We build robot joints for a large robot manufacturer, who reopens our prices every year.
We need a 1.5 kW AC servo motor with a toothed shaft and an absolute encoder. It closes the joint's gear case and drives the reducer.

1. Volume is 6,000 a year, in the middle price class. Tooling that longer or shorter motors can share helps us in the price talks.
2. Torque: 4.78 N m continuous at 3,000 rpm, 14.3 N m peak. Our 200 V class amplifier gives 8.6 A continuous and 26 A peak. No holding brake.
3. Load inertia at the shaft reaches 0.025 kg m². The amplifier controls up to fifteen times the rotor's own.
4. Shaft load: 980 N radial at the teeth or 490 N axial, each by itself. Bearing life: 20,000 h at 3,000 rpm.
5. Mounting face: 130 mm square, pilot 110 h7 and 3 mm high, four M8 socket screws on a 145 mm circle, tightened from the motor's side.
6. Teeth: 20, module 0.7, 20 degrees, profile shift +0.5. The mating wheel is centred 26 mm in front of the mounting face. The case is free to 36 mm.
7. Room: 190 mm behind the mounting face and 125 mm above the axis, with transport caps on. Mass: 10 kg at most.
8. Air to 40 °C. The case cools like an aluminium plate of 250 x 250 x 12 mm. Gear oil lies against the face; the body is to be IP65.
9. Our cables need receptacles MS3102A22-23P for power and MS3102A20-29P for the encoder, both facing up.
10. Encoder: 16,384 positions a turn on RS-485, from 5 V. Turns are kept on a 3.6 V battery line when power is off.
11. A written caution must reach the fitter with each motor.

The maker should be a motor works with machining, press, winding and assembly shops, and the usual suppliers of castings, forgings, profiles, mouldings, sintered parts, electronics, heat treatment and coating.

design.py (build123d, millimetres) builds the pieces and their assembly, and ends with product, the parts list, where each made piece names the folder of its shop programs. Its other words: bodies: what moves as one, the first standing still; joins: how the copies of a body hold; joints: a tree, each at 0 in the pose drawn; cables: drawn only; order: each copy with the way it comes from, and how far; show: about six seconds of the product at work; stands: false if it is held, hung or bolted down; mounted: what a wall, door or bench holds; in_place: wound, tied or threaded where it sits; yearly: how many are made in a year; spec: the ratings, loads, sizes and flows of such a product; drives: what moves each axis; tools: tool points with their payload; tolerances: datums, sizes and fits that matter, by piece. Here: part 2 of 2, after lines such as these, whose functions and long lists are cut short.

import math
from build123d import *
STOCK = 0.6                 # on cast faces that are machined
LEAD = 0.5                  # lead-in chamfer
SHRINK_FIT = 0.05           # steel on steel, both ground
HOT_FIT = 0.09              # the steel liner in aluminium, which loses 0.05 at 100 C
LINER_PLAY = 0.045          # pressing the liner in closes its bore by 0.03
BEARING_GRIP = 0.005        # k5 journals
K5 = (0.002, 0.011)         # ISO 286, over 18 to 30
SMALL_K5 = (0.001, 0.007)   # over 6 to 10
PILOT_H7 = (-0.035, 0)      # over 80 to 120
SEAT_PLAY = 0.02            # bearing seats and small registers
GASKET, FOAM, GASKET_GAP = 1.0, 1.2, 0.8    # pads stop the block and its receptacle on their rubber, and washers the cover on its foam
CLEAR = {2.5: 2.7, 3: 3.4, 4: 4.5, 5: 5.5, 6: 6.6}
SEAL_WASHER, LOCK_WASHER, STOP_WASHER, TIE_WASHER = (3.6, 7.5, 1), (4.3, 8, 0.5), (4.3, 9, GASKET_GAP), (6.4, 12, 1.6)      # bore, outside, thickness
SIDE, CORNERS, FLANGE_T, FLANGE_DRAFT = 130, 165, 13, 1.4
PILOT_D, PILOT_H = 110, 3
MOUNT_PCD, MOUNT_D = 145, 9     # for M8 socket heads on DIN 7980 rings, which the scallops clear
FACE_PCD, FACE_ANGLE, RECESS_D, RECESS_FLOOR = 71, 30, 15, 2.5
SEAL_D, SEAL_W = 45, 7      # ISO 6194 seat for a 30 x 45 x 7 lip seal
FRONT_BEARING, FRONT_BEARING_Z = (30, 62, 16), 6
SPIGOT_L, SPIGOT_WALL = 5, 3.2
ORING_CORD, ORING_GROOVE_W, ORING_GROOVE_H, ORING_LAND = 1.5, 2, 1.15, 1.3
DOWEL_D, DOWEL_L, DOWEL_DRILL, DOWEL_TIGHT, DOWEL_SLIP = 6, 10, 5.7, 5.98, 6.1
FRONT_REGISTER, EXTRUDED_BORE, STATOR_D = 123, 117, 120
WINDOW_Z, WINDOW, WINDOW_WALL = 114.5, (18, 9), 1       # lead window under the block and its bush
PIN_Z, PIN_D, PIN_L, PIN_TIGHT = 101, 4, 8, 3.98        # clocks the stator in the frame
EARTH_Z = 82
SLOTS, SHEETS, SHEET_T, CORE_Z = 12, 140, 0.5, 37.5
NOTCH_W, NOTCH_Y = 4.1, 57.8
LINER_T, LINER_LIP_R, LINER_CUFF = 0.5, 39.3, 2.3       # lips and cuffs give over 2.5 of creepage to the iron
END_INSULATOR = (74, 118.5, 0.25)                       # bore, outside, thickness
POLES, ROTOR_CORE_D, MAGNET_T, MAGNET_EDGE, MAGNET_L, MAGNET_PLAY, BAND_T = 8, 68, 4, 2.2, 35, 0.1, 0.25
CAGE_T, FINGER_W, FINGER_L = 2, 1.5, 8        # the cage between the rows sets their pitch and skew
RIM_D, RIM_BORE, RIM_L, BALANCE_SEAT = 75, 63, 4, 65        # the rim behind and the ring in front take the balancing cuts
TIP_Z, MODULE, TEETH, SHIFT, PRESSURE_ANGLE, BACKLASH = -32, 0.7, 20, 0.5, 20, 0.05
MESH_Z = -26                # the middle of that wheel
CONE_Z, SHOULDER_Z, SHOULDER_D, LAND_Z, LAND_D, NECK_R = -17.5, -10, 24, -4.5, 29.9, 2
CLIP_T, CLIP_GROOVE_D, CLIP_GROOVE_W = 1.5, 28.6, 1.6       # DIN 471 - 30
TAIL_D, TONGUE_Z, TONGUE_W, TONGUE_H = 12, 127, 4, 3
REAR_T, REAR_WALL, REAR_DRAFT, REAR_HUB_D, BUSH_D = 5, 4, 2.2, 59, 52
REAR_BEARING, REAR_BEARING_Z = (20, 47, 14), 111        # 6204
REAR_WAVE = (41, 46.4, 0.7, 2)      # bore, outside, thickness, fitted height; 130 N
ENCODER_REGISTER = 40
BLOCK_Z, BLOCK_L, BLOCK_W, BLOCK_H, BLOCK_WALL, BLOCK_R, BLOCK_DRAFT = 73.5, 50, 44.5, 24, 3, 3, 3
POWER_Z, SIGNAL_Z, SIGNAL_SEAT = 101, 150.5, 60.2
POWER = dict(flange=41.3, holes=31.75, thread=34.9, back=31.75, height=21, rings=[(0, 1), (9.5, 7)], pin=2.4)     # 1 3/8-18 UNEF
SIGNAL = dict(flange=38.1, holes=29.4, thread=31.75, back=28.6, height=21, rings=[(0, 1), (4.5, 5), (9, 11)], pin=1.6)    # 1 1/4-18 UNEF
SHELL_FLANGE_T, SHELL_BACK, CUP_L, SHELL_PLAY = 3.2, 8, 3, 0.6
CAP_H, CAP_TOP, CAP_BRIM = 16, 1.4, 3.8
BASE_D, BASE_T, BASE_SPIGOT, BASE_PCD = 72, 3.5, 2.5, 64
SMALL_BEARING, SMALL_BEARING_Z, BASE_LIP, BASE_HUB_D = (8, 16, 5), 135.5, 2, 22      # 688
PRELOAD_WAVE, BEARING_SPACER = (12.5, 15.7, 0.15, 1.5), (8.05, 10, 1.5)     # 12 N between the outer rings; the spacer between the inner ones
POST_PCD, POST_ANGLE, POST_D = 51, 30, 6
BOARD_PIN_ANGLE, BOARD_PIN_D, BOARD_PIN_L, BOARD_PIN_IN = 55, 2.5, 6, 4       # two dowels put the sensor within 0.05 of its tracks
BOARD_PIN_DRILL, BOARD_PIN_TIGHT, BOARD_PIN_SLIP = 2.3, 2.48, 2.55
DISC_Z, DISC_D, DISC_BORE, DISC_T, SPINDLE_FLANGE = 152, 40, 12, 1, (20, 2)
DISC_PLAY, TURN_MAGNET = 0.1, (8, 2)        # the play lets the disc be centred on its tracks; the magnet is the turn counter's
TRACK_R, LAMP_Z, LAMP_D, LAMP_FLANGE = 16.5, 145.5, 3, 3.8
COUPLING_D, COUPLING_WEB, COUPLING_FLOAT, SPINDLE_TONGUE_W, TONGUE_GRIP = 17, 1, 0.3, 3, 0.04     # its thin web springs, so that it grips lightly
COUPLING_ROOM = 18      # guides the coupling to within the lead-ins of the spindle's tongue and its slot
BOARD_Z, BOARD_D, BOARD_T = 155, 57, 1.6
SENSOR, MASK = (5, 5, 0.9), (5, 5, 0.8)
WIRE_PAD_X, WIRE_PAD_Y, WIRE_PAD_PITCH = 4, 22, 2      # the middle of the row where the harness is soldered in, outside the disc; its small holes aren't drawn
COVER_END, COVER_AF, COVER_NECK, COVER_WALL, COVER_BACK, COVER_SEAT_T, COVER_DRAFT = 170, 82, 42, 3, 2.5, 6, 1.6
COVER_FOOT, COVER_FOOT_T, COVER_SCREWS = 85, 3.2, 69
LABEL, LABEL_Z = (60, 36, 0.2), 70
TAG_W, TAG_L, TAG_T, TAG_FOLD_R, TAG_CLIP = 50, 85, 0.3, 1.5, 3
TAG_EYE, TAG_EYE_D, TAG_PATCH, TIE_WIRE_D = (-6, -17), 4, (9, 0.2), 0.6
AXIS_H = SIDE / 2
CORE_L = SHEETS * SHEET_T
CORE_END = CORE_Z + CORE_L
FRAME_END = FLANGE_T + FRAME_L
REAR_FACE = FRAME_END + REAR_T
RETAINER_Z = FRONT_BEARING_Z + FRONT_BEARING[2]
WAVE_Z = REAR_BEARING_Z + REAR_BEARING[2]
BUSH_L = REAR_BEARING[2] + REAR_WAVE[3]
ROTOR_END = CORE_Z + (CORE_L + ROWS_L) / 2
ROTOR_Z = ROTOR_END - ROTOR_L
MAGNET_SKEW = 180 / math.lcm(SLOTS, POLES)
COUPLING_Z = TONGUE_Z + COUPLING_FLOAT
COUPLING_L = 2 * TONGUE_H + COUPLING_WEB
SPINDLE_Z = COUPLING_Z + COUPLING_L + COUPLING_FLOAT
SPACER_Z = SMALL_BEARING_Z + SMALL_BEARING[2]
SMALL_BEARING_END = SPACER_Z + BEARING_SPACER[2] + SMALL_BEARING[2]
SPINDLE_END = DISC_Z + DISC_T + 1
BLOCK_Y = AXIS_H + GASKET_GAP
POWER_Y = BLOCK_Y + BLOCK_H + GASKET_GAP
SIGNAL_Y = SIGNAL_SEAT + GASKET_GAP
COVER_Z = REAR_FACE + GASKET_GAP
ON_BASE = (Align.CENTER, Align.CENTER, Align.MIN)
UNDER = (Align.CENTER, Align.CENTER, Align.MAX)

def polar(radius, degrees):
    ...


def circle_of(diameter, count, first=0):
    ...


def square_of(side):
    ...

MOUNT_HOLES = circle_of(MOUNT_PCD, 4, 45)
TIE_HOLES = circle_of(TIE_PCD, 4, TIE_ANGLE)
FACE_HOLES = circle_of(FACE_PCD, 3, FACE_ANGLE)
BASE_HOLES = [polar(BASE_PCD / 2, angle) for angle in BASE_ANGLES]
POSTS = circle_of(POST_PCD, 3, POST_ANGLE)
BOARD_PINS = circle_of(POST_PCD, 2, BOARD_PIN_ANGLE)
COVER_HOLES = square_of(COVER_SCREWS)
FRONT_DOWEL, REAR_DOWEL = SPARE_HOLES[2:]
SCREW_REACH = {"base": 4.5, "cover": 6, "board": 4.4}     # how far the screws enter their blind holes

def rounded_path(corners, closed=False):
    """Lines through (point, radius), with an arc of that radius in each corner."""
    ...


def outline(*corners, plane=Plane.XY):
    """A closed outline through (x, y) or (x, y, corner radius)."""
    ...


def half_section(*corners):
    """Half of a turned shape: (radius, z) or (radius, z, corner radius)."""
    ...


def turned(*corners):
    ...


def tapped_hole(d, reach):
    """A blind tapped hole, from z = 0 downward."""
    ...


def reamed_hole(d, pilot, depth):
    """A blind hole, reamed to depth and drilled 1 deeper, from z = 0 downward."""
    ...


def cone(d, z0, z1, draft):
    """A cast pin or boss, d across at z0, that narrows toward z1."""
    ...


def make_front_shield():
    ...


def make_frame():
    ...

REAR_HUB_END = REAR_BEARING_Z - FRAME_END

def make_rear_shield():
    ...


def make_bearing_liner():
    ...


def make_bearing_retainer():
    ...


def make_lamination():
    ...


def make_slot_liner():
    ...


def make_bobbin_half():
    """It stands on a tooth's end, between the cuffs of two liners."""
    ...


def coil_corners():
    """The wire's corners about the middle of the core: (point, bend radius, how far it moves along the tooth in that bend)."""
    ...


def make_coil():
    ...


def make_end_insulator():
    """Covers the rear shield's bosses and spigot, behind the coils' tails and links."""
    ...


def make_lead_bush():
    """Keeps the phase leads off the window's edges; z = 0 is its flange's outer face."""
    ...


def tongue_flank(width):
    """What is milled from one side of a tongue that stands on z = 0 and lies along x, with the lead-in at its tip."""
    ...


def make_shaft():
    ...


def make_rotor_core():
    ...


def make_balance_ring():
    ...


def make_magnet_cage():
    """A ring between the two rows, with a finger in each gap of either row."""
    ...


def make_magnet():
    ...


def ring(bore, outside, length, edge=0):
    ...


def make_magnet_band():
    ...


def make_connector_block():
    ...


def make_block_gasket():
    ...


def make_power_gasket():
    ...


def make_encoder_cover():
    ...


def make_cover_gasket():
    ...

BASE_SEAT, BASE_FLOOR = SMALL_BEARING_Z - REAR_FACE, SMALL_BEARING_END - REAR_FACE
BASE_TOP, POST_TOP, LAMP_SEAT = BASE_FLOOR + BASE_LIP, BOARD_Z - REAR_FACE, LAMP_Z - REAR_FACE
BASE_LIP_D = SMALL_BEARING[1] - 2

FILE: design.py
def base_core():
    """The core for the coupling's room, with its funnel, and for the bearing seat."""
    room, seat, lip = COUPLING_ROOM / 2, SMALL_BEARING[1] / 2 - 0.3, BASE_LIP_D / 2 - 0.4
    front = -BASE_SPIGOT - STOCK
    return turned((0, front), (room + 1.6, front), (room + 1.4, -STOCK), (room + 0.35, 0.5), (room, BASE_SEAT - 0.5, 0.4), (seat, BASE_SEAT - 0.5), (seat - 0.6, BASE_FLOOR - STOCK), (lip, BASE_FLOOR - STOCK), (lip - 0.2, BASE_TOP), (0, BASE_TOP))


def base_casting():
    spigot, front, hub, shoulder = ENCODER_REGISTER / 2 + STOCK, -BASE_SPIGOT - STOCK, BASE_HUB_D / 2, COUPLING_ROOM / 2 + 3.2
    with BuildPart() as casting:
        revolve(half_section((0, -STOCK), (spigot - 4, -STOCK), (spigot - 3.6, front), (spigot, front), (spigot + 0.2, -STOCK), (BASE_D / 2, -STOCK), (BASE_D / 2 - 0.2, BASE_T, 0.8),
                             (shoulder + 0.3, BASE_T, 1), (shoulder, BASE_SEAT + 2, 1), (hub + 0.4, BASE_SEAT + 3, 1), (hub, BASE_TOP, 0.8), (0, BASE_TOP)), Axis.Z)
        with Locations(*POSTS, *BOARD_PINS):
            add(cone(POST_D + 0.9, BASE_T - 1, POST_TOP + STOCK, 1.1))
        # the lamp's fork: its leads and their wires lie in the slot
        with BuildSketch(Plane.XY.offset(BASE_T - 1)):
            with Locations((TRACK_R - 2, 0)):
                RectangleRounded(11, 9, 1.5)
        extrude(amount=LAMP_SEAT - BASE_T + 3, taper=1.6)
        with BuildSketch(Plane.XY.offset(LAMP_SEAT + 2)):
            with Locations((TRACK_R + 3, 0)):
                SlotOverall(11, 2.8)
        extrude(amount=BASE_T - LAMP_SEAT - 2, taper=2.6, mode=Mode.SUBTRACT)
        with Locations(*BASE_HOLES):
            add(cone(CLEAR[3] + 0.6, BASE_T, -STOCK, 4.5), mode=Mode.SUBTRACT)
        add(base_core(), mode=Mode.SUBTRACT)
    return casting.part


def base_spigot_corners():
    r = ENCODER_REGISTER / 2 - SEAT_PLAY / 2
    return [(r - LEAD, -BASE_SPIGOT), (r, LEAD - BASE_SPIGOT), (r, 0)]


def base_seat_corners():
    r = (SMALL_BEARING[1] + SEAT_PLAY) / 2
    return [(r + LEAD, BASE_SEAT - 0.5), (r, BASE_SEAT), (r, BASE_FLOOR), (BASE_LIP_D / 2, BASE_FLOOR), (BASE_LIP_D / 2, BASE_TOP)]


def make_encoder_base():
    with BuildPart() as base:
        add(base_casting())
        revolve(half_section((0, -BASE_SPIGOT), *base_spigot_corners(), (BASE_D, 0), (BASE_D, -10), (0, -10)), Axis.Z, mode=Mode.SUBTRACT)
        revolve(half_section((0, BASE_SEAT - 0.5), *base_seat_corners(), (0, BASE_TOP)), Axis.Z, mode=Mode.SUBTRACT)
        split(bisect_by=Plane.XY.offset(POST_TOP), keep=Keep.BOTTOM)
        with Locations(*[(x, y, POST_TOP) for x, y in POSTS]):
            add(tapped_hole(2.5, SCREW_REACH["board"]), mode=Mode.SUBTRACT)
        with Locations(*[(x, y, POST_TOP) for x, y in BOARD_PINS]):
            add(reamed_hole(BOARD_PIN_TIGHT, BOARD_PIN_DRILL, BOARD_PIN_IN), mode=Mode.SUBTRACT)
        with Locations((TRACK_R, 0, LAMP_SEAT)):
            Cylinder((LAMP_FLANGE + 0.1) / 2, 5, align=ON_BASE, mode=Mode.SUBTRACT)
    return base.part


def spindle_corners(stock=0):
    """From the tongue's tip to the disc's pilot; stock is left on the ground journal."""
    journal, (flange, thick), pilot = (SMALL_BEARING[0] + BEARING_GRIP) / 2, SPINDLE_FLANGE, (DISC_BORE - DISC_PLAY) / 2
    corners = [(journal - 0.3, SPINDLE_Z - TONGUE_H), (journal + stock, SPINDLE_Z - TONGUE_H + 0.3 + stock), (journal + stock, SMALL_BEARING_END), (journal + 1, SMALL_BEARING_END),
               (journal + 1, DISC_Z - thick), (flange / 2, DISC_Z - thick), (flange / 2, DISC_Z), (pilot, DISC_Z), (pilot, SPINDLE_END - 0.3), (pilot - 0.3, SPINDLE_END)]
    return [(r, z - SPINDLE_Z) for r, z in corners]


MAGNET_POCKET = TURN_MAGNET[0] + 0.1


def make_encoder_spindle():
    corners = spindle_corners()
    with BuildPart() as spindle:
        revolve(half_section((0, corners[0][1]), *corners, (0, corners[-1][1])), Axis.Z)
        with PolarLocations(0, 2, 90):
            add(tongue_flank(SPINDLE_TONGUE_W), rotation=(0, 180, 0), mode=Mode.SUBTRACT)
        with Locations((0, 0, corners[-1][1])):
            Cylinder(MAGNET_POCKET / 2, TURN_MAGNET[1], align=UNDER, mode=Mode.SUBTRACT)
    return spindle.part


def coupling_slot(tongue, stock):
    """Along x, up from z = 0, with a lead-in on both sides of its mouth."""
    half, depth = (tongue - TONGUE_GRIP) / 2 - stock, TONGUE_H - stock
    side = [(half + LEAD, 0), (half, LEAD), (half, depth)]
    return Solid.extrude(outline(*side, *[(-y, z) for y, z in side[::-1]], plane=Plane.YZ.offset(-COUPLING_D / 2)).face(), (COUPLING_D, 0, 0))


def coupling_slots(stock=0):
    """The shaft's slot, along x, and the spindle's, along y: tight on the flanks, free along their length."""
    return coupling_slot(TONGUE_W, stock), Pos(0, 0, COUPLING_L) * Rot(0, 0, 90) * Rot(0, 180, 0) * coupling_slot(SPINDLE_TONGUE_W, stock)


def coupling_pins():
    return [Pos(x, y) * cone(2.4, 0, COUPLING_L, 1) for x in (4, -4) for y in (4.5, -4.5)]


def make_coupling(stock=0):
    """stock is what the moulding has in its slots."""
    slots, pins = coupling_slots(stock), coupling_pins()
    with BuildPart() as coupling:
        add(cone(COUPLING_D, 0, COUPLING_L, 1))
        add([*slots, *pins], mode=Mode.SUBTRACT)
    return coupling.part


def make_encoder_board():
    with BuildPart() as board:
        Cylinder(BOARD_D / 2, BOARD_T, align=ON_BASE)
        with Locations(*POSTS):
            Hole(CLEAR[2.5] / 2)
        with Locations(*BOARD_PINS):
            Hole(BOARD_PIN_SLIP / 2)
    return board.part


TAG_DIAGONAL = math.hypot(TAG_W, TAG_L)
TAG_CREASE = math.pi / 2 * (TAG_FOLD_R + TAG_T / 2)


def tag_corners():
    """The flat card, with its diagonal hanging from the origin."""
    across, down = TAG_W * TAG_L / TAG_DIAGONAL, TAG_W ** 2 / TAG_DIAGONAL
    half = [(TAG_CLIP * across / (TAG_DIAGONAL - down), -TAG_CLIP), (-TAG_CLIP * across / down, -TAG_CLIP), (-across, -down, 1)]
    return half + [(-x, -TAG_DIAGONAL - y, *radius) for x, y, *radius in half]


def make_caution_tag():
    half = TAG_CREASE / 2
    with BuildPart() as flat:
        extrude(outline(*tag_corners()), TAG_T)
        with Locations(TAG_EYE):
            Hole(TAG_EYE_D / 2)
    front, side = flat.part.split(Plane.YZ.offset(-half), Keep.BOTTOM), flat.part.split(Plane.YZ.offset(half), Keep.TOP)
    crease = Axis((-half, 0, -TAG_FOLD_R), (0, 1, 0))
    with BuildPart() as tag:
        add(front)
        revolve(front.faces().sort_by(Axis.X)[-1], crease, 90)
        add((Pos(-TAG_CREASE, 0, 0) * side).rotate(crease, 90))
    return tag.part


# ================================================================ bought parts
def plate(sizes):
    with BuildPart() as part:
        Box(*sizes, align=ON_BASE)
    return part.part


def bearing_rings(bore, outside, width):
    """The inner ring with its raceway, and the outer ring with shields and the row of balls."""
    between, balls, ball = bore + 0.32 * (outside - bore), (bore + outside) / 4, 0.14 * (outside - bore)
    with BuildPart() as inner:
        add(ring(bore, between, width))
        with Locations((0, 0, width / 2)):
            Torus(balls, ball + 0.01, mode=Mode.SUBTRACT)
    with BuildPart() as outer:
        add(ring(between + 0.1, outside, width, 0.3))
        with Locations((0, 0, width / 2)):
            Torus(balls, ball)
    return inner.part, outer.part


def screw(d, length, head, key=None, key_depth=None):
    """head: its half section from the bearing face up; a hexagon socket of key, or else a cross recess."""
    top = head[-1][1]
    with BuildPart() as part:
        revolve(half_section((0, -length), (0.4 * d, -length), (d / 2, 0.1 * d - length), (d / 2, 0), *head, (0, top)), Axis.Z)
        with BuildSketch(Plane.XY.offset(top)):
            if key:
                RegularPolygon(key / 2, 6, major_radius=False)
            else:
                Rectangle(d, d / 5)
                Rectangle(d / 5, d)
        extrude(amount=-(key_depth or 0.55 * top), mode=Mode.SUBTRACT)
    return part.part


def cap_screw(d, length):
    r, key = {3: (2.75, 2.5), 4: (3.5, 3), 5: (4.25, 4), 6: (5, 5)}[d]
    return screw(d, length, [(r, 0), (r, 0.9 * d), (r - 0.1 * d, d)], key)


def pan_screw(d, length):
    r, high = {2.5: (2.5, 2.1), 3: (2.8, 2.4), 4: (4, 3.1)}[d]
    return screw(d, length, [(r, 0), (r, 0.85 * high, 0.45 * high), (0.58 * r, high)])


def make_screw_sealant():
    """Fills the recess round a face screw's head, against the gear oil."""
    top, head = 0.3 - PILOT_H, 4.25
    with BuildPart() as sealant:
        revolve(half_section((head, RECESS_FLOOR), (head, top + 0.8), (RECESS_D / 2, top), (RECESS_D / 2 - 0.4, RECESS_FLOOR, 0.5)), Axis.Z)
    return sealant.part


def dowel_pin(d, length, edge=None):
    with BuildPart() as pin:
        Cylinder(d / 2, length, align=ON_BASE)
        chamfer(pin.edges().filter_by(GeomType.CIRCLE), edge or 0.1 * d)
    return pin.part


def make_oil_seal():
    """Its open side, with lip and garter spring, faces the gear oil."""
    case, lip = SEAL_D / 2 + 0.1, LAND_D / 2 - 0.1
    with BuildPart() as seal:
        revolve(half_section((case, 0.4), (case, SEAL_W - 0.6), (case - 0.6, SEAL_W), (lip + 0.4, SEAL_W), (lip + 0.9, 4), (lip, 1.8), (lip + 0.7, 0.8), (lip + 2.2, 0.8, 0.5),
                             (lip + 2.2, 5, 0.6), (case - 2.2, 5, 0.6), (case - 2.2, 0, 0.4), (case - 0.4, 0)), Axis.Z)
        with Locations((0, 0, 2.4)):
            Torus(lip + 2.5, 0.9)
    return seal.part


def o_ring(register):
    """As it lies in its groove."""
    with BuildPart() as part:
        Torus(register / 2 - ORING_GROOVE_H + ORING_CORD / 2 - 0.1, ORING_CORD / 2)
    return part.part


def make_circlip():
    lugs = [polar(CLIP_GROOVE_D / 2 + 2.6, 90 + way * 12) for way in (1, -1)]
    with BuildPart() as clip:
        with BuildSketch():
            with Locations((0, -0.8)):
                Circle(CLIP_GROOVE_D / 2 + 2.7)
            with Locations(*lugs):
                Circle(2.4)
                Circle(1, mode=Mode.SUBTRACT)
            Circle(CLIP_GROOVE_D / 2, mode=Mode.SUBTRACT)
            Rectangle(2, CLIP_GROOVE_D, align=(Align.CENTER, Align.MIN), mode=Mode.SUBTRACT)
        extrude(amount=CLIP_T)
    return clip.part


def wave_washer(bore, outside, thick, fitted):
    """Three waves; the crests are drawn 0.2 into what they press on."""
    press, steps = 0.2, 24
    height = lambda k: (fitted - thick) / 2 + ((fitted - thick) / 2 + press) * math.cos(3 * 2 * math.pi * k / steps)
    rims = [Edge.make_spline([(*polar(d / 2, 360 * k / steps), height(k)) for k in range(steps)], periodic=True) for d in (bore, outside)]
    with BuildPart() as washer:
        add(Solid.extrude(Face.make_surface_from_curves(*rims), (0, 0, thick)))
    return washer.part


def contacts(shell):
    return [place for radius, count in shell["rings"] for place in circle_of(2 * radius, count, 90)]


def shell_flange(shell):
    with BuildSketch() as flange:
        RectangleRounded(shell["flange"], shell["flange"], 4)
        with Locations(*square_of(shell["holes"])):
            Circle(3.2 / 2, mode=Mode.SUBTRACT)
    return flange.sketch


def receptacle(shell):
    """Box-mounting receptacle with pin contacts, key and solder cups; z = 0 is the back of its flange."""
    bore, face = shell["thread"] - 5, SHELL_FLANGE_T + 3
    with BuildPart() as part:
        extrude(shell_flange(shell), SHELL_FLANGE_T)
        barrel, back, top = shell["thread"] / 2, shell["back"] / 2, shell["height"]
        revolve(half_section((0, -SHELL_BACK), (back - LEAD, -SHELL_BACK), (back, LEAD - SHELL_BACK), (back, 1), (barrel, 1), (barrel, top - LEAD), (barrel - LEAD, top), (bore / 2, top), (bore / 2, face), (0, face)), Axis.Z)
        with Locations((0, -bore / 2, face)):
            Box(2, 2.4, top - face - 1, align=ON_BASE)
        with Locations(*[(x, y, -SHELL_BACK - CUP_L) for x, y in contacts(shell)]):
            Cylinder(shell["pin"] / 2, SHELL_BACK + CUP_L + top - 3, align=ON_BASE)
            Cylinder(shell["pin"] / 2 + 0.4, CUP_L, align=ON_BASE)
    return part.part


def receptacle_gasket(shell):
    with BuildPart() as gasket:
        extrude(shell_flange(shell), GASKET)
        Hole(shell["back"] / 2 + 0.1)
    return gasket.part


def cap(shell):
    """Push-on cap; z = 0 lies on the receptacle's rim."""
    grip, skirt = shell["thread"] / 2 - 0.02, CAP_TOP - CAP_H
    with BuildPart() as part:
        revolve(half_section((0, 0), (grip, 0), (grip, skirt + LEAD), (grip + 0.3, skirt), (grip + 1, skirt), (grip + 1.6, CAP_TOP - 1), (grip + CAP_BRIM, CAP_TOP - 1, 0.3), (grip + CAP_BRIM, CAP_TOP, 0.3), (0, CAP_TOP)), Axis.Z)
    return part.part


LUG_T, LUG_REACH, LUG_TURN, LEAD_D = 0.8, 11, 40, 2.2       # leads: 2 mm2, thin-wall ETFE, 600 V


def make_earth_lug():
    with BuildPart() as lug:
        with BuildSketch():
            Circle(4)
            Rectangle(4, LUG_REACH, align=(Align.CENTER, Align.MIN))
            Circle(4.3 / 2, mode=Mode.SUBTRACT)
        extrude(amount=LUG_T)
        with Locations((0, LUG_REACH - 2.5, 1.9)):
            Cylinder(1.8, 5, rotation=(90, 0, 0))
    return lug.part


def make_lock_washer():
    with BuildPart() as washer:
        add(ring(*LOCK_WASHER))
        with PolarLocations(LOCK_WASHER[1] / 2, 8):
            Box(1.6, 1.2, LOCK_WASHER[2], align=ON_BASE, mode=Mode.SUBTRACT)
    return washer.part


LAMP_LEADS, LAMP_LEAD_L = (1.27, -1.27), 4


def make_lamp():
    with BuildPart() as lamp:
        revolve(half_section((0, 0), (LAMP_FLANGE / 2, 0), (LAMP_FLANGE / 2, 1), (LAMP_D / 2, 1), (LAMP_D / 2, 5.1, 1.4), (0, 5.1)), Axis.Z)
        with Locations(*[(x, 0) for x in LAMP_LEADS]):
            Box(0.5, 0.5, LAMP_LEAD_L, align=UNDER)
    return lamp.part


TAG_AT = (-66.6, -1, 133)


def make_tag_wire():
    """A loop through a mounting hole and the tag's eye: it lies on the hole's floor, and the tag hangs on it."""
    r = TIE_WIRE_D / 2
    hole = Vector(-MOUNT_HOLES[0][0], 0, AXIS_H + MOUNT_HOLES[0][1] - MOUNT_D / 2 + r)
    eye = Vector(TAG_AT[0] + TAG_EYE[0], 0, TAG_AT[2] + TAG_EYE[1] + TAG_EYE_D / 2 - r)
    before, behind = Vector(0, TAG_AT[1] - 4, 0), Vector(0, FLANGE_T + 4, 0)
    loop = rounded_path([(place, 3) for place in (hole + before, hole + behind, eye + behind, eye + before)], closed=True)
    with BuildPart() as wire:
        with BuildSketch(Plane(loop @ 0, z_dir=loop % 0)):
            Circle(r)
        sweep(path=loop)
    return wire.part


# ================================================================ assembly
MOTOR = Plane((0, 0, AXIS_H), x_dir=(-1, 0, 0), z_dir=(0, 1, 0)).location
SQUEEZE = (GASKET - GASKET_GAP) / 2
FLIP = Rot(0, 180, 0)
MAGNET_PLACES = [(ROTOR_END - row * (MAGNET_L + CAGE_T), k * 360 / POLES + row * MAGNET_SKEW) for row in (0, 1) for k in range(POLES)]


def at(z, x=0, y=0, turn=0):
    """On the axis, or beside it, z behind the mounting face."""
    return MOTOR * Pos(x, y, z) * Rot(0, 0, turn)


def upright(z, y, x=0):
    """Standing y above the axis; the piece's own y runs rearward."""
    return MOTOR * Plane((x, y, z), x_dir=(-1, 0, 0), z_dir=(0, 1, 0)).location


def point(x, y, z):
    return [round(v, 2) for v in (-x, z, AXIS_H + y)]


def way(x, y, z):
    return [round(v, 3) for v in Vector(-x, z, y).normalized()]


def cable(d, finish, *points):
    return {"d": d, "finish": finish, "through": [["stator", point(*p), way(*w)] for p, w in points]}


def tail(coil, end):
    """Radius, angle and z of a coil's start (0) or finish (-1); coils count from 0, and the top one is 1."""
    tip = coil_corners()[end][0]
    return math.hypot(tip.X, tip.Y), math.degrees(math.atan2(tip.Y, tip.X)) + (coil - 1) * 360 / SLOTS, tip.Z + CORE_Z + CORE_L / 2


def round_yoke(radius, angle, z, sense=1, climb=0):
    return (*polar(radius, angle), z), (*polar(sense, angle + 90), climb)


LINK_R = STATOR_D / 2 - 2


def link(start, end):
    """A sleeved link from one tail to another, laid round the outside of the bobbins."""
    (r0, a0, z0), (r1, a1, z1) = start, end
    climb = (z1 - z0) / math.radians(a1 - a0) / LINK_R
    between = [round_yoke(LINK_R, a0 + (a1 - a0) * f, z0 + (z1 - z0) * f, 1, climb) for f in ((0.2, 0.5, 0.8) if a1 - a0 > 45 else (0.5,))]
    return cable(2, "black rubber", round_yoke(r0, a0, z0), *between, round_yoke(r1, a1, z1))


def coiled(*places):
    """Points of a lead that is coiled round the power receptacle's axis: (angle, radius, height over the frame, fall)."""
    points = []
    for angle, radius, high, fall in places:
        (x, z), (u, w) = polar(radius, angle), polar(1, angle - 90)
        points.append(((x, AXIS_H + high, POWER_Z + z), (u, -fall, w)))
    return points


def motor_cables():
    """Each lead lies in the block in a coil of 60 or more: its cup is soldered 20 above the block, and the receptacle is then turned down onto its seat."""
    down, cups = (0, -1, 0), [(-x, POWER_Y - SHELL_BACK - CUP_L, POWER_Z + y) for x, y in contacts(POWER)]
    (ru, au, zu), (rv, av, zv), (rw, aw, zw) = (tail(k, 0) for k in range(3))
    bush, (along, aside) = lambda x: ((x, AXIS_H - 2, WINDOW_Z), (0.04 * x, -1, 0.1)), polar(1, LUG_TURN)
    lug = ((LUG_REACH * aside, AXIS_H + 1.9, EARTH_Z + LUG_REACH * along), (-aside, 0, -along))
    return [
        cable(LEAD_D, "red plastic", (cups[2], down), *coiled((-40, 8.5, 2, 0.2), (-105, 8.5, 3, -0.5), (-165, 7.5, 7.5, -0.4), (-235, 7.5, 9.5, 0)), bush(3.5),
              round_yoke(LINK_R - 0.8, 75, WINDOW_Z, -1), round_yoke(LINK_R - 0.8, 63, zu, -1), ((*polar(ru, au), zu), (0.5, -1, 0))),
        cable(LEAD_D, "white plastic", (cups[3], down), *coiled((-45, 9, 6, 0.4), (-130, 12, 8.5, -0.3), (-175, 13.5, 6, 0.5), (-240, 11, 4.5, 0)), bush(0), ((*polar(rv, av), zv), (1, -0.7, 0))),
        cable(LEAD_D, "blue plastic", (cups[4], down), *coiled((-90, 13, 4, 1), (-150, 17, 5, -0.6), (-175, 17, 13, -0.7), (-210, 17.5, 13.5, 0.2)), bush(-3.5),
              round_yoke(LINK_R - 1.5, 105, WINDOW_Z, 1, -0.1), round_yoke(rw, aw, zw)),
        cable(LEAD_D, "green plastic", (cups[6], down), *coiled((175, 10, 8.5, 0.8), (130, 10.5, 7, -0.2), (90, 11, 10.5, -0.4), (15, 17, 6.5, 0.2)), lug),
        *[link(tail(k, -1), tail(k + 3, 0)) for k in range(SLOTS - 3)],
        *[link(tail(k, -1), tail(k + 1, -1)) for k in (SLOTS - 3, SLOTS - 2)],
    ]


LAMP_PADS = [(BOARD_D / 2 - 3.5, y) for y in (1.85, -1.85)]


def encoder_cables():
    down, cups = (0, -1, 0), [(-x, SIGNAL_Y - SHELL_BACK - CUP_L, SIGNAL_Z + y) for x, y in contacts(SIGNAL)]
    colours = ["red", "black", "blue", "white", "orange", "green"]
    lamp_z, low = LAMP_Z - LAMP_LEAD_L, -6
    loop_z, harness = COVER_END - COVER_BACK - 3, []
    for k, (colour, pin) in enumerate(zip(colours, (7, 2, 6, 5, 16, 15))):     # ETFE wires; a loop behind the board lets them be soldered to it with the cover held aside
        off = (len(colours) - 1) / 2 - k
        x, r = WIRE_PAD_X + off * WIRE_PAD_PITCH, 15 + off * 1.3
        loop = [((-r, 28, loop_z), down), ((-r, low, loop_z), down), (((x - r) / 2, low - (x + r) / 2, loop_z), (1, 0, 0)), ((x, low, loop_z), (0, 1, 0)), ((x, WIRE_PAD_Y - 8, loop_z), (0, 1, 0))]
        harness.append(cable(1.1, f"{colour} plastic", (cups[pin], down), *loop, ((x, WIRE_PAD_Y, BOARD_Z + BOARD_T), (0, 0, -1))))
    lamp = [cable(0.8, f"{colour} plastic", ((TRACK_R + lead, 0, lamp_z), (0, 0, -1)), ((TRACK_R + 4 + lead / 3, 0, lamp_z - 4 + lead), (1, 0, 0)), ((x, y, lamp_z + 2), (0, 0, 1)), ((x, y, BOARD_Z), (0, 0, 1)))
            for colour, lead, (x, y) in zip(colours, LAMP_LEADS, LAMP_PADS)]
    return harness + lamp


if __name__ == "__main__":
    lamination, slot_liner, bobbin_half, coil, magnet = make_lamination(), make_slot_liner(), make_bobbin_half(), make_coil(), make_magnet()
    front_inner, front_outer = bearing_rings(*FRONT_BEARING)
    rear_inner, rear_outer = bearing_rings(*REAR_BEARING)
    small_inner, small_outer = bearing_rings(*SMALL_BEARING)
    face_screw, sealant, dowel = cap_screw(5, 25), make_screw_sealant(), dowel_pin(DOWEL_D, DOWEL_L)
    tie_bolt, tie_washer, seal_washer, stop_washer = cap_screw(6, 130), ring(*TIE_WASHER), ring(*SEAL_WASHER), ring(*STOP_WASHER)
    block_screw, signal_screw, board_screw = pan_screw(3, 35), pan_screw(3, 10), pan_screw(2.5, 6)
    base_screw, cover_screw, board_pin = cap_screw(3, 8), cap_screw(4, 10), dowel_pin(BOARD_PIN_D, BOARD_PIN_L)
    teeth = [k * 360 / SLOTS for k in range(-1, SLOTS - 1)]
    small_bearings = [SMALL_BEARING_END - SMALL_BEARING[2], SMALL_BEARING_Z]
    groove = ORING_LAND + ORING_GROOVE_W / 2
    shell_screws = [upright(z + dz, y + SHELL_FLANGE_T, x) for shell, z, y in ((POWER, POWER_Z, POWER_Y), (SIGNAL, SIGNAL_Z, SIGNAL_Y)) for x, dz in square_of(shell["holes"])]
    on_washer = Pos(0, 0, SEAL_WASHER[2])

    assembly = Compound(children=[
        at(FLANGE_T) * make_frame(),  # Frame-1
        at(0) * make_front_shield(),  # Front shield-1
        at(FRAME_END) * make_rear_shield(),  # Rear shield-1
        at(REAR_BEARING_Z) * make_bearing_liner(),  # Bearing liner-1
        at(RETAINER_Z) * make_bearing_retainer(),  # Bearing retainer-1
        *[at(z - DOWEL_L / 2, *place) * dowel for z, place in ((FLANGE_T, FRONT_DOWEL), (FRAME_END, REAR_DOWEL))],  # Dowel
        at(FLANGE_T + groove) * o_ring(FRONT_REGISTER),  # Front O-ring-1
        at(FRAME_END - groove) * o_ring(STATOR_D),  # Rear O-ring-1
        at(-PILOT_H) * make_oil_seal(),  # Oil seal-1
        *[at(RECESS_FLOOR, x, y) * FLIP * face_screw for x, y in FACE_HOLES],  # Face screw
        *[at(0, x, y) * sealant for x, y in FACE_HOLES],  # Screw sealant
        *[at(REAR_FACE, x, y) * tie_washer for x, y in TIE_HOLES],  # Tie washer
        *[at(REAR_FACE + TIE_WASHER[2], x, y) * tie_bolt for x, y in TIE_HOLES],  # Tie bolt
        *[at(CORE_Z + k * SHEET_T) * lamination for k in range(SHEETS)],  # Lamination
        *[at(CORE_Z - LINER_CUFF, turn=a) * slot_liner for a in teeth],  # Slot liner
        *[at(z, turn=a) * flip * bobbin_half for z, flip in ((CORE_Z, FLIP), (CORE_END, Pos())) for a in teeth],  # Bobbin half
        *[at(CORE_Z + CORE_L / 2, turn=a) * coil for a in teeth],  # Coil
        at(FRAME_END - SPIGOT_L - END_INSULATOR[2]) * make_end_insulator(),  # End insulator-1
        at(0) * make_shaft(),  # Shaft-1
        at(ROTOR_Z) * make_rotor_core(),  # Rotor core-1
        at(ROTOR_Z) * make_balance_ring(),  # Balance ring-1
        at(ROTOR_END - MAGNET_L - CAGE_T) * make_magnet_cage(),  # Magnet cage-1
        *[at(z, turn=a) * magnet for z, a in MAGNET_PLACES],  # Magnet
        at(ROTOR_END) * FLIP * make_magnet_band(),  # Magnet band-1
        at(FRONT_BEARING_Z) * front_inner,  # Front bearing inner ring-1
        at(FRONT_BEARING_Z) * front_outer,  # Front bearing outer ring-1
        at(FRONT_BEARING_Z - CLIP_T) * make_circlip(),  # Circlip-1
        at(REAR_BEARING_Z) * rear_inner,  # Rear bearing inner ring-1
        at(REAR_BEARING_Z) * rear_outer,  # Rear bearing outer ring-1
        at(WAVE_Z) * wave_washer(*REAR_WAVE),  # Wave washer-1
        upright(PIN_Z, NOTCH_Y) * dowel_pin(PIN_D, PIN_L),  # Stator pin-1
        upright(WINDOW_Z, BLOCK_Y) * FLIP * make_lead_bush(),  # Lead bush-1
        upright(EARTH_Z, AXIS_H) * Rot(0, 0, LUG_TURN) * make_earth_lug(),  # Earth lug-1
        upright(EARTH_Z, AXIS_H + LUG_T) * make_lock_washer(),  # Earth washer-1
        upright(EARTH_Z, AXIS_H + LUG_T + LOCK_WASHER[2]) * pan_screw(4, 6),  # Earth screw-1
        upright(POWER_Z, AXIS_H - SQUEEZE) * make_block_gasket(),  # Block gasket-1
        upright(POWER_Z, BLOCK_Y) * make_connector_block(),  # Connector block-1
        upright(POWER_Z, BLOCK_Y + BLOCK_H - SQUEEZE) * make_power_gasket(),  # Power gasket-1
        upright(POWER_Z, POWER_Y) * receptacle(POWER),  # Power receptacle-1
        upright(POWER_Z, POWER_Y + POWER["height"]) * cap(POWER),  # Power cap-1
        *[place * seal_washer for place in shell_screws],  # Receptacle washer
        *[place * on_washer * block_screw for place in shell_screws[:4]],  # Block screw

        at(COUPLING_Z) * make_coupling(),  # Coupling-1
        at(REAR_FACE) * make_encoder_base(),  # Encoder base-1
        *[at(REAR_FACE + BASE_T, x, y) * base_screw for x, y in BASE_HOLES],  # Base screw
        *[at(z) * small_inner for z in small_bearings],  # Encoder bearing inner ring
        *[at(z) * small_outer for z in small_bearings],  # Encoder bearing outer ring
        at(SPACER_Z) * ring(*BEARING_SPACER),  # Bearing spacer-1
        at(SPACER_Z) * wave_washer(*PRELOAD_WAVE),  # Encoder wave washer-1
        at(SPINDLE_Z) * make_encoder_spindle(),  # Encoder spindle-1
        at(SPINDLE_END - TURN_MAGNET[1]) * dowel_pin(*TURN_MAGNET, edge=0.2),  # Turn magnet-1
        at(DISC_Z) * ring(DISC_BORE, DISC_D, DISC_T),  # Code disc-1
        at(LAMP_Z, TRACK_R) * make_lamp(),  # Encoder lamp-1
        *[at(BOARD_Z - BOARD_PIN_IN, x, y) * board_pin for x, y in BOARD_PINS],  # Board pin
        at(BOARD_Z) * make_encoder_board(),  # Encoder board-1
        at(BOARD_Z - SENSOR[2], TRACK_R) * plate(SENSOR),  # Photo sensor-1
        at(BOARD_Z - SENSOR[2] - MASK[2], TRACK_R) * plate(MASK),  # Mask-1
        *[at(BOARD_Z + BOARD_T, x, y) * board_screw for x, y in POSTS],  # Board screw
        at(REAR_FACE - (FOAM - GASKET_GAP) / 2) * make_cover_gasket(),  # Cover gasket-1
        *[at(REAR_FACE, x, y) * stop_washer for x, y in COVER_HOLES],  # Stop washer
        at(COVER_Z) * make_encoder_cover(),  # Encoder cover-1
        *[at(COVER_Z + COVER_FOOT_T, x, y) * cover_screw for x, y in COVER_HOLES],  # Cover screw
        upright(SIGNAL_Z, SIGNAL_SEAT - SQUEEZE) * receptacle_gasket(SIGNAL),  # Encoder gasket-1
        upright(SIGNAL_Z, SIGNAL_Y) * receptacle(SIGNAL),  # Encoder receptacle-1
        upright(SIGNAL_Z, SIGNAL_Y + SIGNAL["height"]) * cap(SIGNAL),  # Encoder cap-1
        *[place * on_washer * signal_screw for place in shell_screws[4:]],  # Receptacle screw
        at(LABEL_Z, -AXIS_H) * Rot(0, -90, 0) * plate(LABEL),  # Rating label-1
        Pos(*TAG_AT) * Rot(90, 0, 0) * make_caution_tag(),  # Caution tag-1
        Pos(*TAG_AT) * Rot(90, 0, 0) * Pos(*TAG_EYE, TAG_T) * ring(TAG_EYE_D, *TAG_PATCH),  # Tag patch-1
        make_tag_wire(),  # Tag wire-1
    ])


def copies(piece, count, first=1):
    return [f"{piece}-{k}" for k in range(first, first + count)]


def made(material, finish, folder):
    return {"folder": folder, "material": material, "finish": finish}


def bought(name, finish=None, material=None, grams=None, **more):
    given = {"bought": name, "finish": finish, "material": material, "grams": grams, **more}
    return {key: value for key, value in given.items() if value is not None}


def held(diameter, z, size):
    """The band of a round fit, z along its piece."""
    return {"at": [diameter / 2, 0, z], "size": size}


def put(names, side, travel):
    return {"put": [names] if isinstance(names, str) else names, "from": side, "travel": travel}


def first(name):
    return {"put": [name]}


FRONT, REAR, ABOVE = [0, -1, 0], [0, 1, 0], [0, 0, 1]
BLACK, RED, CASTING = "#1c1d22 paint", "#e2260e plastic", "aluminium A380"
LAMINATIONS, BOBBINS, COILS, MAGNETS = copies("Lamination", SHEETS), copies("Bobbin half", 2 * SLOTS), copies("Coil", SLOTS), copies("Magnet", len(MAGNET_PLACES))
MAGNET_STEPS = [put(magnet, way(*polar(1, a), 0), 15) for magnet, (_, a) in zip(MAGNETS, MAGNET_PLACES)]

product = {
    "name": "AC servo motor 1.5 kW with toothed shaft",
    "yearly": 6000,
    "pieces": {
        "Frame": made("aluminium 6063-T6", BLACK, "frame"),
        "Front shield": made(CASTING, "aluminium", "front_shield"),
        "Rear shield": made(CASTING, BLACK, "rear_shield"),
        "Bearing liner": made("steel C45", "steel", "bearing_liner"),
        "Bearing retainer": made("mild steel S235", "zinc steel", "bearing_retainer"),
        "Lamination": made("electrical steel M400-50A", "steel", "lamination"),
        "Slot liner": made("PPSU", "white plastic", "slot_liner"),      # it bears class F heat
        "End insulator": made("PET", "white plastic", "end_insulator"),
        "Bobbin half": made("PBT-GF30 V0", "#e3d3a4 plastic", "bobbin_half"),
        "Coil": made("copper", "copper", "coil"),      # a needle winds it on its tooth, through the slots' openings
        "Shaft": made("alloy steel 42CrMo4", "steel", "shaft"),
        "Rotor core": made("steel C45", "steel", "rotor_core"),
        "Balance ring": made("steel C45", "steel", "balance_ring"),
        "Magnet cage": made("PBT-GF30 V0", "#e3d3a4 plastic", "magnet_cage"),
        "Connector block": made(CASTING, BLACK, "connector_block"),
        "Block gasket": made("rubber FKM", "black rubber", "block_gasket"),
        "Power gasket": made("rubber FKM", "black rubber", "power_gasket"),
        "Coupling": made("PPSU", "white plastic", "coupling"),
        "Encoder base": made(CASTING, "aluminium", "encoder_base"),
        "Encoder spindle": made("stainless steel 303", "stainless steel", "encoder_spindle"),
        "Encoder board": made("FR4", "green plastic", "encoder_board"),
        "Encoder cover": made(CASTING, BLACK, "encoder_cover"),
        "Cover gasket": made("foam", "black rubber", "cover_gasket"),      # closed-cell silicone
        "Lead bush": made("PBT-GF30 V0", "#e3d3a4 plastic", "lead_bush"),
        "Caution tag": made("card", "white paper", "caution_tag"),
        "Magnet": bought("NdFeB N38SH crowned arc magnet, R34 inside, 4 x 26 x 35, nickel plated, not yet magnetised", "nickel", "neodymium", 23),
        "Magnet band": bought("aramid yarn band in epoxy resin", "#d8c878 plastic", "aramid", 6),
        # the motor's bearings have steel shields that don't rub: the housing and the oil seal keep them clean
        "Front bearing inner ring": bought("ball bearing 6206-ZZ/C3, high capacity, C 23.3 kN, high-temperature polyurea grease, 30 x 62 x 16", "steel", "bearing steel 100Cr6", 62),
        "Front bearing outer ring": bought("ball bearing 6206-ZZ/C3, high capacity, C 23.3 kN, high-temperature polyurea grease, 30 x 62 x 16", "steel", "bearing steel 100Cr6", 138),
        "Rear bearing inner ring": bought("ball bearing 6204-ZZ/C3, high-temperature polyurea grease, 20 x 47 x 14", "steel", "bearing steel 100Cr6", 32),
        "Rear bearing outer ring": bought("ball bearing 6204-ZZ/C3, high-temperature polyurea grease, 20 x 47 x 14", "steel", "bearing steel 100Cr6", 74),
        "Encoder bearing inner ring": bought("ball bearing 688-ZZ/MC5, 8 x 16 x 5", "steel", "bearing steel 100Cr6", 1.3),
        "Encoder bearing outer ring": bought("ball bearing 688-ZZ/MC5, 8 x 16 x 5", "steel", "bearing steel 100Cr6", 2.7),
        "Bearing spacer": bought("bearing spacer 8 x 10 x 1.5", "steel", "steel", 0.3),
        "Encoder wave washer": bought("wave washer for bearing 688, 12.5 x 15.7 x 0.15, free height 2.2", "blackened steel", "spring steel", 0.1, flexible=True),
        "Circlip": bought("circlip DIN 471 30 x 1.5", "blackened steel", "spring steel", 3, flexible=True),
        "Wave washer": bought("wave washer for bearing 6204, 41 x 46.4 x 0.7, free height 3.5", "blackened steel", "spring steel", 2, flexible=True),
        "Oil seal": bought("radial shaft seal 30 x 45 x 7 FKM with garter spring", "black rubber", "rubber FKM", 12),
        "Front O-ring": bought("ORING 120.5x1.5", "black rubber", "rubber FKM"),
        "Rear O-ring": bought("ORING 117.5x1.5", "black rubber", "rubber FKM"),
        "Dowel": bought("ISO2338 6x10"),
        "Stator pin": bought("ISO2338 4x8"),
        "Board pin": bought("ISO2338 2.5x6"),
        # all screws but the earth's go in with threadlocker, which isn't drawn
        "Face screw": bought("ISO4762 M5x25", "blackened steel"),
        "Screw sealant": bought("oil-resistant silicone sealing resin", "black rubber", "silicone", 0.6),
        "Tie bolt": bought("ISO4762 M6x130", "blackened steel"),
        "Tie washer": bought("ISO7089 M6", "blackened steel"),
        "Earth lug": bought("crimp ring terminal M4 for 2 mm2 earth wire", "tin", "copper", 1),
        "Earth washer": bought("toothed lock washer DIN 6797 A4.3", "zinc steel", "spring steel", 0.1),
        "Earth screw": bought("ISO7045 M4x6"),
        "Power receptacle": bought("receptacle MS3102A22-23P, 8 pins, 23 A 500 V, shell in conductive black zinc", "blackened steel", "aluminium", 48),
        "Power cap": bought("protective cap for 1 3/8-18 thread", RED, "LDPE", 4),
        "Encoder receptacle": bought("receptacle MS3102A20-29P, 17 pins, 13 A 500 V, shell in conductive black zinc", "blackened steel", "aluminium", 40),
        "Encoder gasket": bought("flange gasket for MS3102 shell 20, FKM", "black rubber", "rubber FKM", 1),
        "Encoder cap": bought("protective cap for 1 1/4-18 thread", RED, "LDPE", 3),
        "Receptacle washer": bought("bonded sealing washer M3, 3.6 x 7.5 x 1, steel with FKM lip", "blackened steel", "steel", 0.2),
        "Block screw": bought("ISO7045 M3x35", "blackened steel"),
        "Receptacle screw": bought("ISO7045 M3x10", "blackened steel"),
        "Base screw": bought("ISO4762 M3x8"),
        "Board screw": bought("ISO7045 M2.5x6"),
        "Stop washer": bought("ISO7089 M4"),
        "Cover screw": bought("ISO4762 M4x10", "blackened steel"),
        "Code disc": bought("chrome-on-glass code disc 40 x 12 x 1, three tracks, 14 bit", "clear", "glass", 3),
        "Mask": bought("chrome-on-glass encoder mask 5 x 5 x 0.8", "clear", "glass", 0.05),
        "Photo sensor": bought("absolute encoder photo chip with interpolator, lamp control and SPI, 14 bit, 3 to 5 V, optoQFN 5 x 5, 125 C grade", "black plastic", "plastic", 0.1),
        "Encoder lamp": bought("infrared LED 3 mm with collimating lens, 850 nm, 20 mA, 0.03 W", "clear", "plastic", 0.1),
        "Turn magnet": bought("SmCo disc magnet 8 x 2, magnetised across", "nickel", "samarium cobalt", 0.8),
        "Tag patch": bought("self-adhesive reinforcing ring 9 x 4", "#6b2a1c plastic", "paper", 0.02),
        "Tag wire": bought("galvanised tie wire 0.6", "zinc steel", "steel", 0.2),
        "Rating label": bought("self-adhesive polyester label 60 x 36", "#c9cbcc plastic", "PET", 0.6),
    },
    "bodies": {
        "stator": ["Frame-1"],
        "rotor": ["Shaft-1", "Rotor core-1", "Balance ring-1", "Magnet cage-1", *MAGNETS, "Magnet band-1", "Front bearing inner ring-1", "Circlip-1", "Rear bearing inner ring-1",
                  "Coupling-1", "Encoder spindle-1", "Code disc-1", "Turn magnet-1", "Bearing spacer-1", *copies("Encoder bearing inner ring", 2)],
    },
    "joins": [
        # the sheets are bonded by their baked varnish
        *[[a, b, "glue"] for a, b in zip(LAMINATIONS, LAMINATIONS[1:])],
        *[[sheet, "Frame-1", "glue"] for sheet in (LAMINATIONS[0], LAMINATIONS[-1])],
        ["Stator pin-1", "Frame-1", "press"],
        ["Lead bush-1", "Frame-1", "glue"],
        ["End insulator-1", "Rear shield-1", "glue"],
        # impregnating varnish bonds liners, bobbins and coils
        *[[liner, BOBBINS[k], "glue"] for k, liner in enumerate(copies("Slot liner", SLOTS))],
        *[[half, LAMINATIONS[-(k >= SLOTS)], "glue"] for k, half in enumerate(BOBBINS)],
        *[[COILS[k % SLOTS], half, "linked"] for k, half in enumerate(BOBBINS)],
        ["Rotor core-1", "Shaft-1", "press"],       # shrunk on hot
        ["Balance ring-1", "Rotor core-1", "press"],
        *[[glued, "Rotor core-1", "glue"] for glued in (*MAGNETS, "Magnet cage-1")],
        # the band is wet yarn that follows the magnets' crowns; it is drawn as a plain ring
        *[["Magnet band-1", magnet, "glue"] for magnet in MAGNETS],
        ["Front bearing inner ring-1", "Shaft-1", "press"],
        ["Rear bearing inner ring-1", "Shaft-1", "press"],
        ["Circlip-1", "Shaft-1", "snap"],
        ["Bearing liner-1", "Rear shield-1", "press"],
        ["Oil seal-1", "Front shield-1", "press"],
        *[[f"Screw sealant-{k}", wetted, "glue"] for k in (1, 2, 3) for wetted in ("Front shield-1", f"Face screw-{k}")],
        *[[dowel, "Frame-1", "press"] for dowel in copies("Dowel", 2)],
        *[[inner, "Encoder spindle-1", "press"] for inner in copies("Encoder bearing inner ring", 2)],
        *[[outer, "Encoder base-1", "glue"] for outer in copies("Encoder bearing outer ring", 2)],
        ["Code disc-1", "Encoder spindle-1", "glue"],
        ["Turn magnet-1", "Encoder spindle-1", "glue"],
        ["Encoder lamp-1", "Encoder base-1", "glue"],
        *[[pin, "Encoder base-1", "press"] for pin in copies("Board pin", 2)],
        ["Photo sensor-1", "Encoder board-1", "solder"],
        ["Mask-1", "Photo sensor-1", "glue"],
        ["Power cap-1", "Power receptacle-1", "press"],
        ["Encoder cap-1", "Encoder receptacle-1", "press"],
        ["Rating label-1", "Frame-1", "glue"],
        ["Tag patch-1", "Caution tag-1", "glue"],
        ["Tag wire-1", "Front shield-1", "linked"],     # the wire's twisted ends are drawn as a closed loop
        ["Tag wire-1", "Caution tag-1", "tie"],
    ],
    "joints": [{"name": "shaft", "type": "hinge", "on": "stator", "moves": "rotor", "at": point(0, 0, FRONT_BEARING_Z + FRONT_BEARING[2] / 2), "axis": FRONT}],
    "drives": [{"joint": "shaft", "by": ["Coil-1", "Magnet-1"], "rated": 4.78, "peak": 14.3, "speed": 3000 * 6, "brake": False}],
    "tools": [{"on": "Shaft-1", "at": point(0, 0, MESH_Z), "payload_kg": 100}],
    # Motor rail: three phases of 200 V class from the amplifier, 8.6 A rated and 26 A peak, on 23 A contacts and 2 mm2 leads;
    #   U, V and W (red, white, blue) start at coils 1, 2 and 3; links put every third coil in series; coils 10, 11 and 12 end in the star point.
    # Earth: the green lead from its contact to the lug, on a spot of the frame that is kept bare; the block's bare pads carry it on to block and shell.
    # Encoder rails: 5 V, 0.1 A and a 3.6 V battery line from the amplifier; the harness carries these, 0 V, the RS-485 pair and the screen to the board.
    #   The pair runs over a TVS array (SM712) right behind its solder holes, and only then to its terminator and the line driver.
    # The board stores the disc's angle to the poles, measured with the rotor locked.
    # No brake and no fan; breaker, overload trip and the contactor that the stop button opens are with the amplifier, in its cabinet.
    "cables": [*motor_cables(), *encoder_cables()],
    "order": [
        {"group": "wound stator", "steps": [
            first(LAMINATIONS[0]), *[put(sheet, REAR, 5) for sheet in LAMINATIONS[1:]],
            put(copies("Slot liner", SLOTS), REAR, 85), put(BOBBINS[:SLOTS], FRONT, 12), put(BOBBINS[SLOTS:], REAR, 12),
            {"put": COILS, "in_place": "wound"}]},
        # the stator slides in cold, up to the step, and is turned until its notch shows under the pin's hole; the pin stops on the notch's floor
        first("Frame-1"), put("@wound stator", REAR, 110), put("Stator pin-1", ABOVE, 10), put("Lead bush-1", ABOVE, 10), put("Dowel-1", FRONT, 10), put("Dowel-2", REAR, 10),
        {"group": "rotor", "steps": [
            first("Shaft-1"), put("Rotor core-1", REAR, 105), *MAGNET_STEPS[:POLES], put("Magnet cage-1", FRONT, 115), *MAGNET_STEPS[POLES:], put("Balance ring-1", FRONT, 75),
            {"put": ["Magnet band-1"], "in_place": "wound"},
            # here the rotor is magnetised, north and south in turn, and balanced to G2.5 by cuts in ring and rim; these differ on every rotor and aren't drawn
            put(["Rear bearing inner ring-1", "Rear bearing outer ring-1"], REAR, 25), put("Bearing retainer-1", FRONT, 65),
            put(["Front bearing inner ring-1", "Front bearing outer ring-1"], FRONT, 58), put("Circlip-1", FRONT, 42)]},
        {"group": "drive end", "steps": [
            first("Front shield-1"), put("Front O-ring-1", REAR, 10), put("@rotor", REAR, 60),
            put(copies("Face screw", 3), FRONT, 35), {"put": copies("Screw sealant", 3), "in_place": "poured"}]},
        put("@drive end", FRONT, 125),
        {"group": "rear end", "steps": [first("Rear shield-1"), put("Bearing liner-1", FRONT, 20), put("Rear O-ring-1", FRONT, 15), put("End insulator-1", FRONT, 15), put("Wave washer-1", FRONT, 20)]},
        put("@rear end", REAR, 25), put(copies("Tie washer", 4), REAR, 10), put(copies("Tie bolt", 4), REAR, 135), put("Oil seal-1", FRONT, 40),
        put("Earth lug-1", ABOVE, 10), put("Earth washer-1", ABOVE, 10), put("Earth screw-1", ABOVE, 12),
        put("Block gasket-1", ABOVE, 10), put("Connector block-1", ABOVE, 15), put("Power gasket-1", ABOVE, 10), put("Power receptacle-1", ABOVE, 20),
        put(copies("Receptacle washer", 4), ABOVE, 22), put(copies("Block screw", 4), ABOVE, 40),
        # the mask is set on the chip's marks under a microscope
        {"group": "read head", "steps": [first("Encoder board-1"), put("Photo sensor-1", FRONT, 5), put("Mask-1", FRONT, 5)]},
        {"group": "encoder", "steps": [
            first("Encoder base-1"), put(copies("Board pin", 2), REAR, 8), put("Encoder lamp-1", REAR, 15),
            put(["Encoder bearing inner ring-1", "Encoder bearing outer ring-1"], FRONT, 25), put("Encoder spindle-1", REAR, 25),
            # the front bearing's glue sets while the wave washer presses it
            put("Bearing spacer-1", FRONT, 20), put("Encoder wave washer-1", FRONT, 20), put(["Encoder bearing inner ring-2", "Encoder bearing outer ring-2"], FRONT, 20),
            # with the spindle turning under a microscope, the disc is nudged until its tracks run true within 0.003, half a count; then its glue is set by light
            put("Turn magnet-1", REAR, 8), put("Code disc-1", REAR, 8),
            # the finished encoder is run against a master, and the board stores what error is left
            put("@read head", REAR, 10), put(copies("Board screw", 3), REAR, 10)]},
        # the harness is soldered to its receptacle on the bench, and its free ends go through the cover's bore first
        {"group": "cover", "steps": [
            first("Encoder cover-1"), put("Encoder gasket-1", ABOVE, 10), put("Encoder receptacle-1", ABOVE, 20),
            put(copies("Receptacle washer", 4, 5), ABOVE, 22), put(copies("Receptacle screw", 4), ABOVE, 30)]},
        put("Coupling-1", REAR, 10), put("@encoder", REAR, 15), put(copies("Base screw", 3), REAR, 35),
        put("Cover gasket-1", REAR, 40), put(copies("Stop washer", 4), REAR, 10),
        # with the cover held aside, the six wires are soldered into the board, each beside its printed colour, and held by a drop of epoxy, which isn't drawn
        put("@cover", REAR, 45), put(copies("Cover screw", 4), REAR, 45),
        put(["Power cap-1", "Encoder cap-1"], ABOVE, 20), put("Rating label-1", [1, 0, 0], 10), put("Caution tag-1", [-1, 0, 0], 10), put("Tag patch-1", FRONT, 5), {"put": ["Tag wire-1"], "in_place": "tied"},
    ],
    "show": [{"move": {"shaft": 90}, "seconds": 1}, {"move": {"shaft": -180}, "seconds": 1.5}, {"move": {"shaft": 1080}, "seconds": 2.5, "steady": True}, {"move": {"shaft": 720}, "seconds": 1}],
    "tolerances": {
        "Shaft": {"features": [held(bore + BEARING_GRIP, z + width / 2, [round(limit - BEARING_GRIP, 3) for limit in K5])
                               for (bore, _, width), z in ((FRONT_BEARING, FRONT_BEARING_Z), (REAR_BEARING, REAR_BEARING_Z))]},
        "Encoder spindle": {"features": [held(SMALL_BEARING[0] + BEARING_GRIP, SPACER_Z - SPINDLE_Z, [round(limit - BEARING_GRIP, 3) for limit in SMALL_K5])]},
        "Front shield": {"features": [held(PILOT_D - SEAT_PLAY, -PILOT_H / 2, [round(limit + SEAT_PLAY, 3) for limit in PILOT_H7])]},
        "Rotor core": {"features": [held(BALANCE_SEAT + SHRINK_FIT, RIM_L / 2, "js7")]},
        "Balance ring": {"features": [held(BALANCE_SEAT, RIM_L / 2, "JS7")]},
        "Rear shield": {"features": [held(BUSH_D, REAR_HUB_END + BUSH_L / 2, "JS7")]},
        "Bearing liner": {"features": [held(BUSH_D + HOT_FIT, BUSH_L / 2, "js7"), held(REAR_BEARING[1] + LINER_PLAY, BUSH_L / 2, "H7")]},
    },
    "stands": False,
    "mounted": ["Front shield-1"],
    "spec": {
        "grams": 9000, "volts": 200, "watts": 1500, "ip": 65,
        "mates": [["Front shield-1", f"PCD {MOUNT_PCD}"]],
        "loads": [{"on": "Shaft-1", "newtons": 980, "way": [0, 0, -1], "at": point(0, 0, MESH_Z)},
                  {"on": "Shaft-1", "newtons": 490, "way": REAR, "at": point(0, 0, TIP_Z)},
                  {"joint": "shaft", "newton_metres": 14.3}],
    },
}
